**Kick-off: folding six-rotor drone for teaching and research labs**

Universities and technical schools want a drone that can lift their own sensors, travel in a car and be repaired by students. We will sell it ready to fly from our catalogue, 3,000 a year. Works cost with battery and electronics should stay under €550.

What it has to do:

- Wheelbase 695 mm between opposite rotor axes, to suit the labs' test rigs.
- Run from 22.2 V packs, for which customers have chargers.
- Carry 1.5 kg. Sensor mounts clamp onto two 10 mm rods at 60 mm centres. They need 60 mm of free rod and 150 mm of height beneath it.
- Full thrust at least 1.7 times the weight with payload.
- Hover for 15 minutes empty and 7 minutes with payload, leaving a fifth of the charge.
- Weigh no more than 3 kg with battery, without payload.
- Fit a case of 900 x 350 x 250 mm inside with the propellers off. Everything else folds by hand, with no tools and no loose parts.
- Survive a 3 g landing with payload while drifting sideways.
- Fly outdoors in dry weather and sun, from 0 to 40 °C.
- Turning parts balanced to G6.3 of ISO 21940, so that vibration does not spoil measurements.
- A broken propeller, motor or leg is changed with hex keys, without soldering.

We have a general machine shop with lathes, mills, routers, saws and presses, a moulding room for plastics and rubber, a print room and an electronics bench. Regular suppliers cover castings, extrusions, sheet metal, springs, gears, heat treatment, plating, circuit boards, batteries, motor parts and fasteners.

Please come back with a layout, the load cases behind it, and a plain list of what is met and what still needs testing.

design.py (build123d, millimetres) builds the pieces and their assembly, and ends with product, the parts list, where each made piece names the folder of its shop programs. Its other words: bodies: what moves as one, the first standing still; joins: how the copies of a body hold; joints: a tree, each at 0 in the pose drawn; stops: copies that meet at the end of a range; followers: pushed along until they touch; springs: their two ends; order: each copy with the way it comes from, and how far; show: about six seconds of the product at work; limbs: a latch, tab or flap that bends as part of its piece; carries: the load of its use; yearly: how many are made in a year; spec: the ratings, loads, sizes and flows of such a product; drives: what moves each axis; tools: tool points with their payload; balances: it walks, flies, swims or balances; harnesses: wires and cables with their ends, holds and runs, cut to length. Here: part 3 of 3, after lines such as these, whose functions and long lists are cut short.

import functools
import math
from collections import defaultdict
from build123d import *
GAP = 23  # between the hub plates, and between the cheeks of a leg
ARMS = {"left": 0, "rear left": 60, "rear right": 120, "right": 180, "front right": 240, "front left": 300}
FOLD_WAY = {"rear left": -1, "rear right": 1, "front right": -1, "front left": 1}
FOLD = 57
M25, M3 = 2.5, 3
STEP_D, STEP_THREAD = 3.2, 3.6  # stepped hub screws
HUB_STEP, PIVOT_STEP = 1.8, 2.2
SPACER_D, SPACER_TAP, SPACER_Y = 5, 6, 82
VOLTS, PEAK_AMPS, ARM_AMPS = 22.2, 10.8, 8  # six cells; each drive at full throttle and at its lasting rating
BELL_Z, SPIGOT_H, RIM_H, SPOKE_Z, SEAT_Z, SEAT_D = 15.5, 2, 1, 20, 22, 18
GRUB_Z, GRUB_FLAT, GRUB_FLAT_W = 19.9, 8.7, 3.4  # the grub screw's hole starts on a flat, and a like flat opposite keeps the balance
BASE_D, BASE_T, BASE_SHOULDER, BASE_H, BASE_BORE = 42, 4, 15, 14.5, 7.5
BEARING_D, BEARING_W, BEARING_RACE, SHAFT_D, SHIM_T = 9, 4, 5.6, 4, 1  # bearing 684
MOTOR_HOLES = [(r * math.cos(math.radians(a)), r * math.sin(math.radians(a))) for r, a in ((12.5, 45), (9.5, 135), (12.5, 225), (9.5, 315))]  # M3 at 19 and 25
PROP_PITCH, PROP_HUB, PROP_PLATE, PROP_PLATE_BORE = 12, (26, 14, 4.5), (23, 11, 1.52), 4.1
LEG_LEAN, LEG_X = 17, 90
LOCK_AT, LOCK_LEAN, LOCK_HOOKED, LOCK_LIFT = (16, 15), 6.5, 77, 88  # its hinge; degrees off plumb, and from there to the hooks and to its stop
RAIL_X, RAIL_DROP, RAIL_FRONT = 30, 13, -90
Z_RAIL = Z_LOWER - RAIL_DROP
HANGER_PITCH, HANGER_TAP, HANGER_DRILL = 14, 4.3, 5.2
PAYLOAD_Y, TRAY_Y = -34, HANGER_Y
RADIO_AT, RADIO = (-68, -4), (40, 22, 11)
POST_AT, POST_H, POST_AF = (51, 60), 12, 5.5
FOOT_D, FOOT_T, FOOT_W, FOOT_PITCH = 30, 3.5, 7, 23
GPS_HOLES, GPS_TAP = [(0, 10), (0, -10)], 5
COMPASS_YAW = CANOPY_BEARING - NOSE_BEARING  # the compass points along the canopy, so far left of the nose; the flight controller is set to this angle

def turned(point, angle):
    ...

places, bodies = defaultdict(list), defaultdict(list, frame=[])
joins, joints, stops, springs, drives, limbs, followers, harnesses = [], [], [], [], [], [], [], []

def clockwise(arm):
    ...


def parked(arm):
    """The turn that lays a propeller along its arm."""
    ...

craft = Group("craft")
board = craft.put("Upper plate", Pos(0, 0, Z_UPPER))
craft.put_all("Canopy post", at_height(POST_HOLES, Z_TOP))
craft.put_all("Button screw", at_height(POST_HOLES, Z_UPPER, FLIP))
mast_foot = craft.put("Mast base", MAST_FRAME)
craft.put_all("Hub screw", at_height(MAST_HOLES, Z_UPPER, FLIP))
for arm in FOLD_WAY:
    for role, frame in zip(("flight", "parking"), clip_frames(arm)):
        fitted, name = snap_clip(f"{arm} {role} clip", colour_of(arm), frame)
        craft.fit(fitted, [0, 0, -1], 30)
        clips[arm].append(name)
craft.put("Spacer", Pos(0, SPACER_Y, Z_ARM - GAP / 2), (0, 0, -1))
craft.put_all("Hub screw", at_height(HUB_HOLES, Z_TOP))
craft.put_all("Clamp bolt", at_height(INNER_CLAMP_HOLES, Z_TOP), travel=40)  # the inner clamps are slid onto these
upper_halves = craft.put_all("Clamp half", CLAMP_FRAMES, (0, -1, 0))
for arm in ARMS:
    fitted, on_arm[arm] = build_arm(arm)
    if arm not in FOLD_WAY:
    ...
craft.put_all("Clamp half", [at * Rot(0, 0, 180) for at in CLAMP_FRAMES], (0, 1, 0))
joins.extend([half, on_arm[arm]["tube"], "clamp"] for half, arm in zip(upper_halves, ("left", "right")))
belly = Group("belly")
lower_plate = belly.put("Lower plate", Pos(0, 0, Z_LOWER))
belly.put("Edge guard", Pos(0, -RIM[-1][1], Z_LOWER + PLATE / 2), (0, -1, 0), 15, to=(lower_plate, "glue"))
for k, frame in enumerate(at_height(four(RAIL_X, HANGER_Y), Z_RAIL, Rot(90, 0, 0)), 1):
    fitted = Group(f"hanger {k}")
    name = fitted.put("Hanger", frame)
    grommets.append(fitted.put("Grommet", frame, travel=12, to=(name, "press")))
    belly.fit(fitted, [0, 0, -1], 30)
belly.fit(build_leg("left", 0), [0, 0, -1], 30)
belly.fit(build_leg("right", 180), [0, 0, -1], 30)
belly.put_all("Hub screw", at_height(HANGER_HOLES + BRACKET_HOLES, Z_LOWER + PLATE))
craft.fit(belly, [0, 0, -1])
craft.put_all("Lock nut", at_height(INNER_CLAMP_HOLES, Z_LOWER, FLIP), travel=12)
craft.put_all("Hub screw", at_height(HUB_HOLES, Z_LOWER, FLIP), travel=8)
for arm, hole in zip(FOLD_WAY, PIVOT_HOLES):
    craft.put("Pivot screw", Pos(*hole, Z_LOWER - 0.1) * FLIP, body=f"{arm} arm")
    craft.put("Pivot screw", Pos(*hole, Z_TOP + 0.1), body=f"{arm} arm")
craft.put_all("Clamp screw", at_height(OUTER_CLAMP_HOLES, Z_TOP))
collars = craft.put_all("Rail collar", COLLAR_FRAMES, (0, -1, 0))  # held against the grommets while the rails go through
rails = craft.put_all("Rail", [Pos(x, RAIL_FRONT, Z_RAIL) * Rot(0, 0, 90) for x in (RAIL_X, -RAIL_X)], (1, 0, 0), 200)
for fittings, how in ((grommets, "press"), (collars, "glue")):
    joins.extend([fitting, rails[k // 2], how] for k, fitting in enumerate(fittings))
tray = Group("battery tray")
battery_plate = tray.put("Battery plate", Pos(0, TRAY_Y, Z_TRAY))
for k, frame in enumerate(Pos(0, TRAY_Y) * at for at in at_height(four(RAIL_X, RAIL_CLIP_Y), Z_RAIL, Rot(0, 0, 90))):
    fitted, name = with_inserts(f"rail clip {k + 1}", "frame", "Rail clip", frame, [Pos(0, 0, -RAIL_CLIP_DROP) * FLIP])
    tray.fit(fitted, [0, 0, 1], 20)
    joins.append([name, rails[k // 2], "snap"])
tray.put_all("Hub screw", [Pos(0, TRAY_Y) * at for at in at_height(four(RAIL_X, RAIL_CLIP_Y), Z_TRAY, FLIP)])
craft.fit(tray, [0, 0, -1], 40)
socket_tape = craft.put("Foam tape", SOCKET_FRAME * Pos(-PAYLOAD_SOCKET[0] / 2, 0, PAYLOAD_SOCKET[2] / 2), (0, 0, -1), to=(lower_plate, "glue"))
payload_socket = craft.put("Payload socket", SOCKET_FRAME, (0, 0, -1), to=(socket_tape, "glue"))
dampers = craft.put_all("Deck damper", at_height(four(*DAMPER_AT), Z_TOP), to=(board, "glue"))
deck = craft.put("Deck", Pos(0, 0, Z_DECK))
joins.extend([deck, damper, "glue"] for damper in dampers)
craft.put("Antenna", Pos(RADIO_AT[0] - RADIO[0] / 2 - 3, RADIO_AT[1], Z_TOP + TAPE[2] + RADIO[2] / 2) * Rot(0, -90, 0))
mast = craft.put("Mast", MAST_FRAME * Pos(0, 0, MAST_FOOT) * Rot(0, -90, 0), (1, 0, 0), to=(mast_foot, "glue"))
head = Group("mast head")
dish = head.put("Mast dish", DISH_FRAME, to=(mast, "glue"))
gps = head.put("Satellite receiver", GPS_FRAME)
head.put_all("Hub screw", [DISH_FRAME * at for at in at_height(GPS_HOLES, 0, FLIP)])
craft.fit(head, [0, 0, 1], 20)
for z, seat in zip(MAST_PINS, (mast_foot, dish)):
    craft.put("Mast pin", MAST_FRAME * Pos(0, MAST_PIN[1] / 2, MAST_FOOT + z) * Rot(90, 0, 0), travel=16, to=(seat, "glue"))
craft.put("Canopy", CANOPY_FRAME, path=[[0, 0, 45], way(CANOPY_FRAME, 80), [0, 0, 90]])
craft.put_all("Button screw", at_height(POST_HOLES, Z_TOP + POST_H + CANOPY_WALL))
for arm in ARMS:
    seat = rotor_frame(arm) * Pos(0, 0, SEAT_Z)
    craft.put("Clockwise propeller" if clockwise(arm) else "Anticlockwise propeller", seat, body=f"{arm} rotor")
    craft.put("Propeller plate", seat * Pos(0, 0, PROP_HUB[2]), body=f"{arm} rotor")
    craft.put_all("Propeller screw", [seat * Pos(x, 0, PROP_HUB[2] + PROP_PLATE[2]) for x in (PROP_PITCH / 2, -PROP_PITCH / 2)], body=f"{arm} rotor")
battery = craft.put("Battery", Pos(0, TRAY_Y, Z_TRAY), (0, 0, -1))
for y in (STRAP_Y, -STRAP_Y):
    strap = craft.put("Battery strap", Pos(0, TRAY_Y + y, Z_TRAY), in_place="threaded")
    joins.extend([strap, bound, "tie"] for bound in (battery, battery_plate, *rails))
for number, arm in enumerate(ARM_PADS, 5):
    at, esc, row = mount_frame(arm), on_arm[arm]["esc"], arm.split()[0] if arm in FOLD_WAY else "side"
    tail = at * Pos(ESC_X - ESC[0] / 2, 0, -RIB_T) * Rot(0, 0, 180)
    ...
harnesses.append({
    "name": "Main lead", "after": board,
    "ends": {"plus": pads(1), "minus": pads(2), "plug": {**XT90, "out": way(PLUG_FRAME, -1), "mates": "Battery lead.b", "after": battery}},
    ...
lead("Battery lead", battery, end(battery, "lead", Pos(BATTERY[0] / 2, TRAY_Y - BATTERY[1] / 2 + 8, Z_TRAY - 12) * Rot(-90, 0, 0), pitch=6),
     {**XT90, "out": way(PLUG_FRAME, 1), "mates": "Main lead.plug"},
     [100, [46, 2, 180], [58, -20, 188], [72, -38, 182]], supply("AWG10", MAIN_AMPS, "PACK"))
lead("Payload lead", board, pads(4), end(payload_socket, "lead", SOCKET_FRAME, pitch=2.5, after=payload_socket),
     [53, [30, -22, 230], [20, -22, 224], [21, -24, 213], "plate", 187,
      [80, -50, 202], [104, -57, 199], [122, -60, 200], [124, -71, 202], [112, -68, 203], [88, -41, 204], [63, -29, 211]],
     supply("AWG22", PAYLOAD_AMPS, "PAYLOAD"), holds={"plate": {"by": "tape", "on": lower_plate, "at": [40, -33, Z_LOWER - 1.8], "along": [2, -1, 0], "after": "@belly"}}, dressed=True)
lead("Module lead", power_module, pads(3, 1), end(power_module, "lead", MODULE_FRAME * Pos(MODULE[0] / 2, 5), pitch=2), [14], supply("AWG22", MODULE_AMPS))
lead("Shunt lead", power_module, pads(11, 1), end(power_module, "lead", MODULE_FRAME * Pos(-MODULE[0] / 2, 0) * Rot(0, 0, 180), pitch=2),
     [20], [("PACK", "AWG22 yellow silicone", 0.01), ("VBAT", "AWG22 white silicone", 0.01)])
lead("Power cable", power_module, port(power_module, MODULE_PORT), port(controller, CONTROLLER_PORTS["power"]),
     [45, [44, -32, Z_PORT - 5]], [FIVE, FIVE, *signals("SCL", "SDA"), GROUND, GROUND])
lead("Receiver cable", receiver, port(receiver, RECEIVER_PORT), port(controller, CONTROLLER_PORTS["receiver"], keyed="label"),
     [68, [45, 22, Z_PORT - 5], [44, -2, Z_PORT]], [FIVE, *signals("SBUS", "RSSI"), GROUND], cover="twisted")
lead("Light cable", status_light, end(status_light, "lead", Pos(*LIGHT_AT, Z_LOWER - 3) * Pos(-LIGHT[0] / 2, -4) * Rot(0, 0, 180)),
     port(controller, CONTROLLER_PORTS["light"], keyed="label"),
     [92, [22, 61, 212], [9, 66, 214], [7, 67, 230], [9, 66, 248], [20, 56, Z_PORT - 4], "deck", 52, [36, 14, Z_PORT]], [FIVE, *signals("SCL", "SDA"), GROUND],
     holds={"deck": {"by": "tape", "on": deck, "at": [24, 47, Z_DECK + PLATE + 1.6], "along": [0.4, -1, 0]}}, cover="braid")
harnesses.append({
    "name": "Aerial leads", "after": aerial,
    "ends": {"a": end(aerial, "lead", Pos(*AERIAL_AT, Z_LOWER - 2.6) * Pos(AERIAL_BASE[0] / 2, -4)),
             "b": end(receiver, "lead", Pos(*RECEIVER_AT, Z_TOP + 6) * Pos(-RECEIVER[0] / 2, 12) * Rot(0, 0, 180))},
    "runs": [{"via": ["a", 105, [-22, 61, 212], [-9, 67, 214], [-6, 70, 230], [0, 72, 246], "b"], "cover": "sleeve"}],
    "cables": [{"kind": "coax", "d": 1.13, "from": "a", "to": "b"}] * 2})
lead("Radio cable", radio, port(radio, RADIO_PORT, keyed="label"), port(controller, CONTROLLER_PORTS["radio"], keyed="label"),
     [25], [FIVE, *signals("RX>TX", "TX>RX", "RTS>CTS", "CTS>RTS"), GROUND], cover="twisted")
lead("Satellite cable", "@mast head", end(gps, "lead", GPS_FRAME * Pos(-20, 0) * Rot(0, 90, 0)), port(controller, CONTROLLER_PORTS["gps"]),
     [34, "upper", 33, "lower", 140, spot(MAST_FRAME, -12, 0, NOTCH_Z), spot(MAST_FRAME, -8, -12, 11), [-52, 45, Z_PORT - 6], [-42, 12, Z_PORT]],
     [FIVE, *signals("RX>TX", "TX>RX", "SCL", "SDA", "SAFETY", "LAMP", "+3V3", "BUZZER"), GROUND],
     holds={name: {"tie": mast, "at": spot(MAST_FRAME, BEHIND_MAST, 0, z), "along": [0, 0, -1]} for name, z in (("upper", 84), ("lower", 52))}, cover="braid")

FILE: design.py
def made(folder, material, finish, **words):
    return {"folder": folder, "material": material, "finish": finish, **words}


def bought(name, material, finish, grams, **words):
    return {"bought": name, "material": material, "finish": finish, "grams": grams, **words}


def thread(d, start, end, male=False):
    return {"male": male, "d": d, "pitch": {M25: 0.45, M3: 0.5, 6.35: 0.706}[d], "from": list(start), "to": list(end)}


def stepped(step, finish):
    name = f"stepped button head socket screw M2.5, shoulder {STEP_D} x {step}"
    return bought(name, "steel", finish, 0.35, threads=[thread(M25, (0, 0, -step), (0, 0, -step - STEP_THREAD), True)])


CARBON = "phenolic laminate"
NYLON, ALLOY = "PA6-GF30", "aluminium 6061-T6"
WEAVE, BLACK, RED, SLATE, ANODISED = "#2b2c2f plastic", "#18181a plastic", "#e03a26 plastic", "#3a3a3e plastic", "black anodised"
STATOR = "wound stator 4006, 24 slots, 0.2 mm laminations, 380 KV, 22.2 V 16 A"
SIDES = ("left", "right")
SPIN = {f"{arm} rotor": parked(arm) + (-1440 if clockwise(arm) else 1440) for arm in ARMS}

product = {
    "name": "Folding carbon hexacopter, 695 mm",
    "yearly": 3000,
    "pieces": {
        "Upper plate": made("upper_plate", "FR4", BLACK),
        "Lower plate": made("lower_plate", CARBON, WEAVE),
        "Red snap clip": made("snap_clip", NYLON, RED),
        "Black snap clip": made("snap_clip", NYLON, BLACK),
        "Red root socket": made("root_socket", NYLON, RED),
        "Black root socket": made("root_socket", NYLON, BLACK),
        "Clamp half": made("clamp_half", ALLOY, "aluminium"),
        "Spacer": made("spacer", ALLOY, "aluminium", threads=[thread(M25, (0, 0, 0), (0, 0, SPACER_TAP)), thread(M25, (0, 0, GAP), (0, 0, GAP - SPACER_TAP))]),
        "Folding tube": made("folding_tube", CARBON, WEAVE),
        "Fixed tube": made("fixed_tube", CARBON, WEAVE),
        "Tube bush": made("tube_bush", "silicone", "black rubber"),
        "Red mount body": made("mount_body", NYLON, RED),
        "Black mount body": made("mount_body", NYLON, BLACK),
        "Red mount cap": made("mount_cap", NYLON, RED),
        "Black mount cap": made("mount_cap", NYLON, BLACK),
        "Motor plate": made("motor_plate", CARBON, WEAVE),
        "Motor base": made("motor_base", ALLOY, ANODISED, threads=[thread(M3, (x, y, 0), (x, y, BASE_T)) for x, y in MOTOR_HOLES]),
        "Motor bell": made("motor_bell", ALLOY, ANODISED, threads=[thread(M25, (0, GRUB_FLAT, GRUB_Z), (0, SHAFT_D / 2, GRUB_Z)),
                                                                  *(thread(M3, (x, 0, SEAT_Z), (x, 0, BELL_Z)) for x in (PROP_PITCH / 2, -PROP_PITCH / 2))]),
        "Flux ring": made("flux_ring", "mild steel S235", "blackened steel"),
        "Motor shaft": made("motor_shaft", "stainless steel 420", "steel"),
        "Bearing spacer": made("bearing_spacer", "brass C360", "brass"),
        "Clockwise propeller": made("clockwise_propeller", NYLON, SLATE),
        "Anticlockwise propeller": made("anticlockwise_propeller", NYLON, SLATE),
        "Propeller plate": made("propeller_plate", "aluminium 5052-H32", "aluminium"),
        "Left leg bracket": made("left_leg_bracket", NYLON, RED),
        "Right leg bracket": made("right_leg_bracket", NYLON, RED),
        "Leg cheek": made("leg_cheek", CARBON, WEAVE),
        "Leg socket": made("leg_socket", NYLON, BLACK),
        "Leg lock": made("leg_lock", NYLON, RED),
        "Lock spring": made("lock_spring", "stainless spring steel 301", "stainless steel"),
        "Leg tube": made("leg_tube", CARBON, WEAVE),
        "Skid tee": made("skid_tee", NYLON, BLACK),
        "Skid": made("skid", CARBON, WEAVE),
        "Skid buffer": made("skid_buffer", "rubber EPDM", "black rubber"),
        "Hanger": made("hanger", ALLOY, "#d9741a anodised", threads=[thread(M25, (x, RAIL_DROP, 0), (x, RAIL_DROP - HANGER_TAP, 0)) for x in (HANGER_PITCH / 2, -HANGER_PITCH / 2)]),
        "Grommet": made("grommet", "silicone", "black rubber"),
        "Rail": made("rail", CARBON, WEAVE),
        "Rail collar": made("rail_collar", ALLOY, ANODISED),
        "Edge guard": made("edge_guard", "rubber EPDM", "black rubber"),
        "Rail clip": made("rail_clip", NYLON, BLACK),
        "Battery plate": made("battery_plate", CARBON, WEAVE),
        "Deck": made("deck", CARBON, WEAVE),
        "Canopy": made("canopy", "ASA", "#30343b plastic"),
        "Mast base": made("mast_base", ALLOY, ANODISED, threads=[thread(M25, (*turned((FOOT_PITCH / 2, 0), a), 0), (*turned((FOOT_PITCH / 2, 0), a), FOOT_T)) for a in range(0, 360, 90)]),
        "Mast": made("mast", CARBON, BLACK),
        "Mast dish": made("mast_dish", ALLOY, ANODISED),
        "Stator core": bought(STATOR, "silicon steel", "#1d2a22 paint", 32),
        "Stator winding": bought(STATOR, "copper", "copper", 16),
        "Magnet set": bought("rotor magnet set for 4006 motor, 22 neodymium arcs", "neodymium", "nickel", 6),
        "Bearing outer ring": {"bought": "BEARING 684"},
        "Bearing inner ring": {"bought": "BEARING 684"},
        "Circlip": {"bought": "DIN6799 3.2"},
        "Speed controller": bought("brushless speed controller 30 A, 3 to 6 cells, sleeved, with 3.5 mm phase sockets", "circuit board in sleeve", BLACK, 16),
        "Cable tie": bought("cable tie 2.5 x 100, nylon, 80 N", "pa66", BLACK, 0.3, flexible=True),
        "Battery": bought("lithium polymer battery pack 6S 22.2 V 4 Ah, 25C, 100 A, with balance socket", "lithium polymer", "#55585f plastic", 570),
        "Battery strap": bought("hook-and-loop strap 20 x 300", "fabric", "black fabric", 4, flexible=True),
        "Payload socket": bought("JST RCY socket, 2 poles, 3 A, with leads", "pa66", RED, 0.6),
        "Flight controller": bought(f"flight controller 5 V 1.2 W with gyroscopes, accelerometers and barometer, set for a compass turned {COMPASS_YAW} degrees left", "aluminium case", "aluminium", 40),
        "Receiver": bought("2.4 GHz control receiver 5 V 0.3 W, S.Bus", "ABS case", BLACK, 12),
        "Power module": bought("power module 22.2 V to 5 V 3 A, with fuse, voltage sensor and input for a current shunt", "aluminium case", "aluminium", 16),
        "Telemetry radio": bought("433 MHz telemetry radio 5 V 0.5 W, SMA", "ABS case", BLACK, 14,
                                  threads=[thread(6.35, (-RADIO[0] / 2 - 1, 0, RADIO[2] / 2), (-RADIO[0] / 2 - 8, 0, RADIO[2] / 2), True)]),
        "Antenna": bought("hinged rod antenna 433 MHz, SMA", "plastic", BLACK, 8, threads=[thread(6.35, (0, 0, 0), (0, 0, 5))]),
        "Receiver aerial": bought("2.4 GHz diversity antenna, two whips on a base, with coax leads", "plastic", BLACK, 4),
        "Mast pin": {"bought": "ISO2338 2x10"},
        "Status light": bought("status light module 5 V 0.3 W", "aluminium case", "aluminium", 6),
        "Satellite receiver": bought("GPS receiver 5 V 0.4 W with compass, buzzer and safety switch", "ABS case", "#26282c plastic", 35,
                                     threads=[thread(M25, (x, y, 0), (x, y, GPS_TAP)) for x, y in GPS_HOLES]),
        "Foam tape": bought("double-sided foam tape pad 18 x 18 x 1", "foam", "grey foam", 0.2),
        "Deck damper": bought("self-adhesive damping foam block 10 x 10 x 8", "foam", "black foam", 0.3),
        "Canopy post": bought("hexagon standoff M3 x 12, female-female, 5.5 across flats, brass", "brass", "brass", 2.11,
                              threads=[thread(M3, (0, 0, z), (0, 0, POST_H / 2)) for z in (0, POST_H)]),
        "Insert": {"bought": "INSERT M2.5x4"},
        "Hub screw": stepped(HUB_STEP, "nickel"),
        "Pivot screw": stepped(PIVOT_STEP, "blackened steel"),  # told from the hub screws by its colour
        "Pinch screw": {"bought": "ISO7380 M2.5x8", "finish": "blackened steel"},
        "Mount screw": {"bought": "ISO7380 M2.5x10", "finish": "blackened steel"},
        "Skid screw": {"bought": "ISO7380 M2.5x20", "finish": "blackened steel"},
        "Socket screw": {"bought": "ISO7380 M2.5x25", "finish": "blackened steel"},
        "Clamp screw": {"bought": "ISO4762 M2.5x30", "finish": "blackened steel"},
        "Clamp bolt": {"bought": "ISO4762 M2.5x35", "finish": "blackened steel"},
        "Button screw": {"bought": "ISO7380 M3x6", "finish": "blackened steel"},
        "Propeller screw": {"bought": "ISO7380 M3x12", "finish": "stainless steel"},
        "Grub screw": {"bought": "ISO4026 M2.5x4", "finish": "blackened steel"},
        "Lock nut": {"bought": "ISO10511 M2.5"},
    },
    "bodies": bodies,
    "joins": joins,
    "joints": joints,
    "stops": stops,
    "springs": springs,
    "limbs": limbs,
    "followers": followers,
    "drives": drives,
    "harnesses": harnesses,
    "order": craft.steps,
    "balances": True,
    "tools": [{"on": rails[0], "at": [0, PAYLOAD_Y, Z_RAIL], "payload_kg": 1.5}],
    "carries": [{"on": rails, "newtons": 15}],
    "spec": {"grams": 2360, "volts": VOLTS},  # 2,114 g of frame, drives and battery, and an estimate of 250 g for avionics, wiring and canopy
    "show": [{"move": SPIN, "seconds": 3, "steady": True},
             {"move": {f"{arm} fold": FOLD for arm in FOLD_WAY}, "seconds": 1},
             {"move": {f"{side} leg lock": LOCK_LIFT for side in SIDES}, "seconds": 0.4},
             {"move": {f"{side} leg fold": 90 - LEG_LEAN for side in SIDES}, "seconds": 0.8},
             {"move": {f"{side} leg lock": LOCK_HOOKED for side in SIDES}, "seconds": 0.3},
             {"move": {f"{side} leg lock": LOCK_LIFT for side in SIDES}, "seconds": 0.3},
             {"move": {joint["name"]: 0 for joint in joints if joint["name"].endswith("fold")}, "seconds": 1},
             {"move": {f"{side} leg lock": 0 for side in SIDES}, "seconds": 0.3}],
}
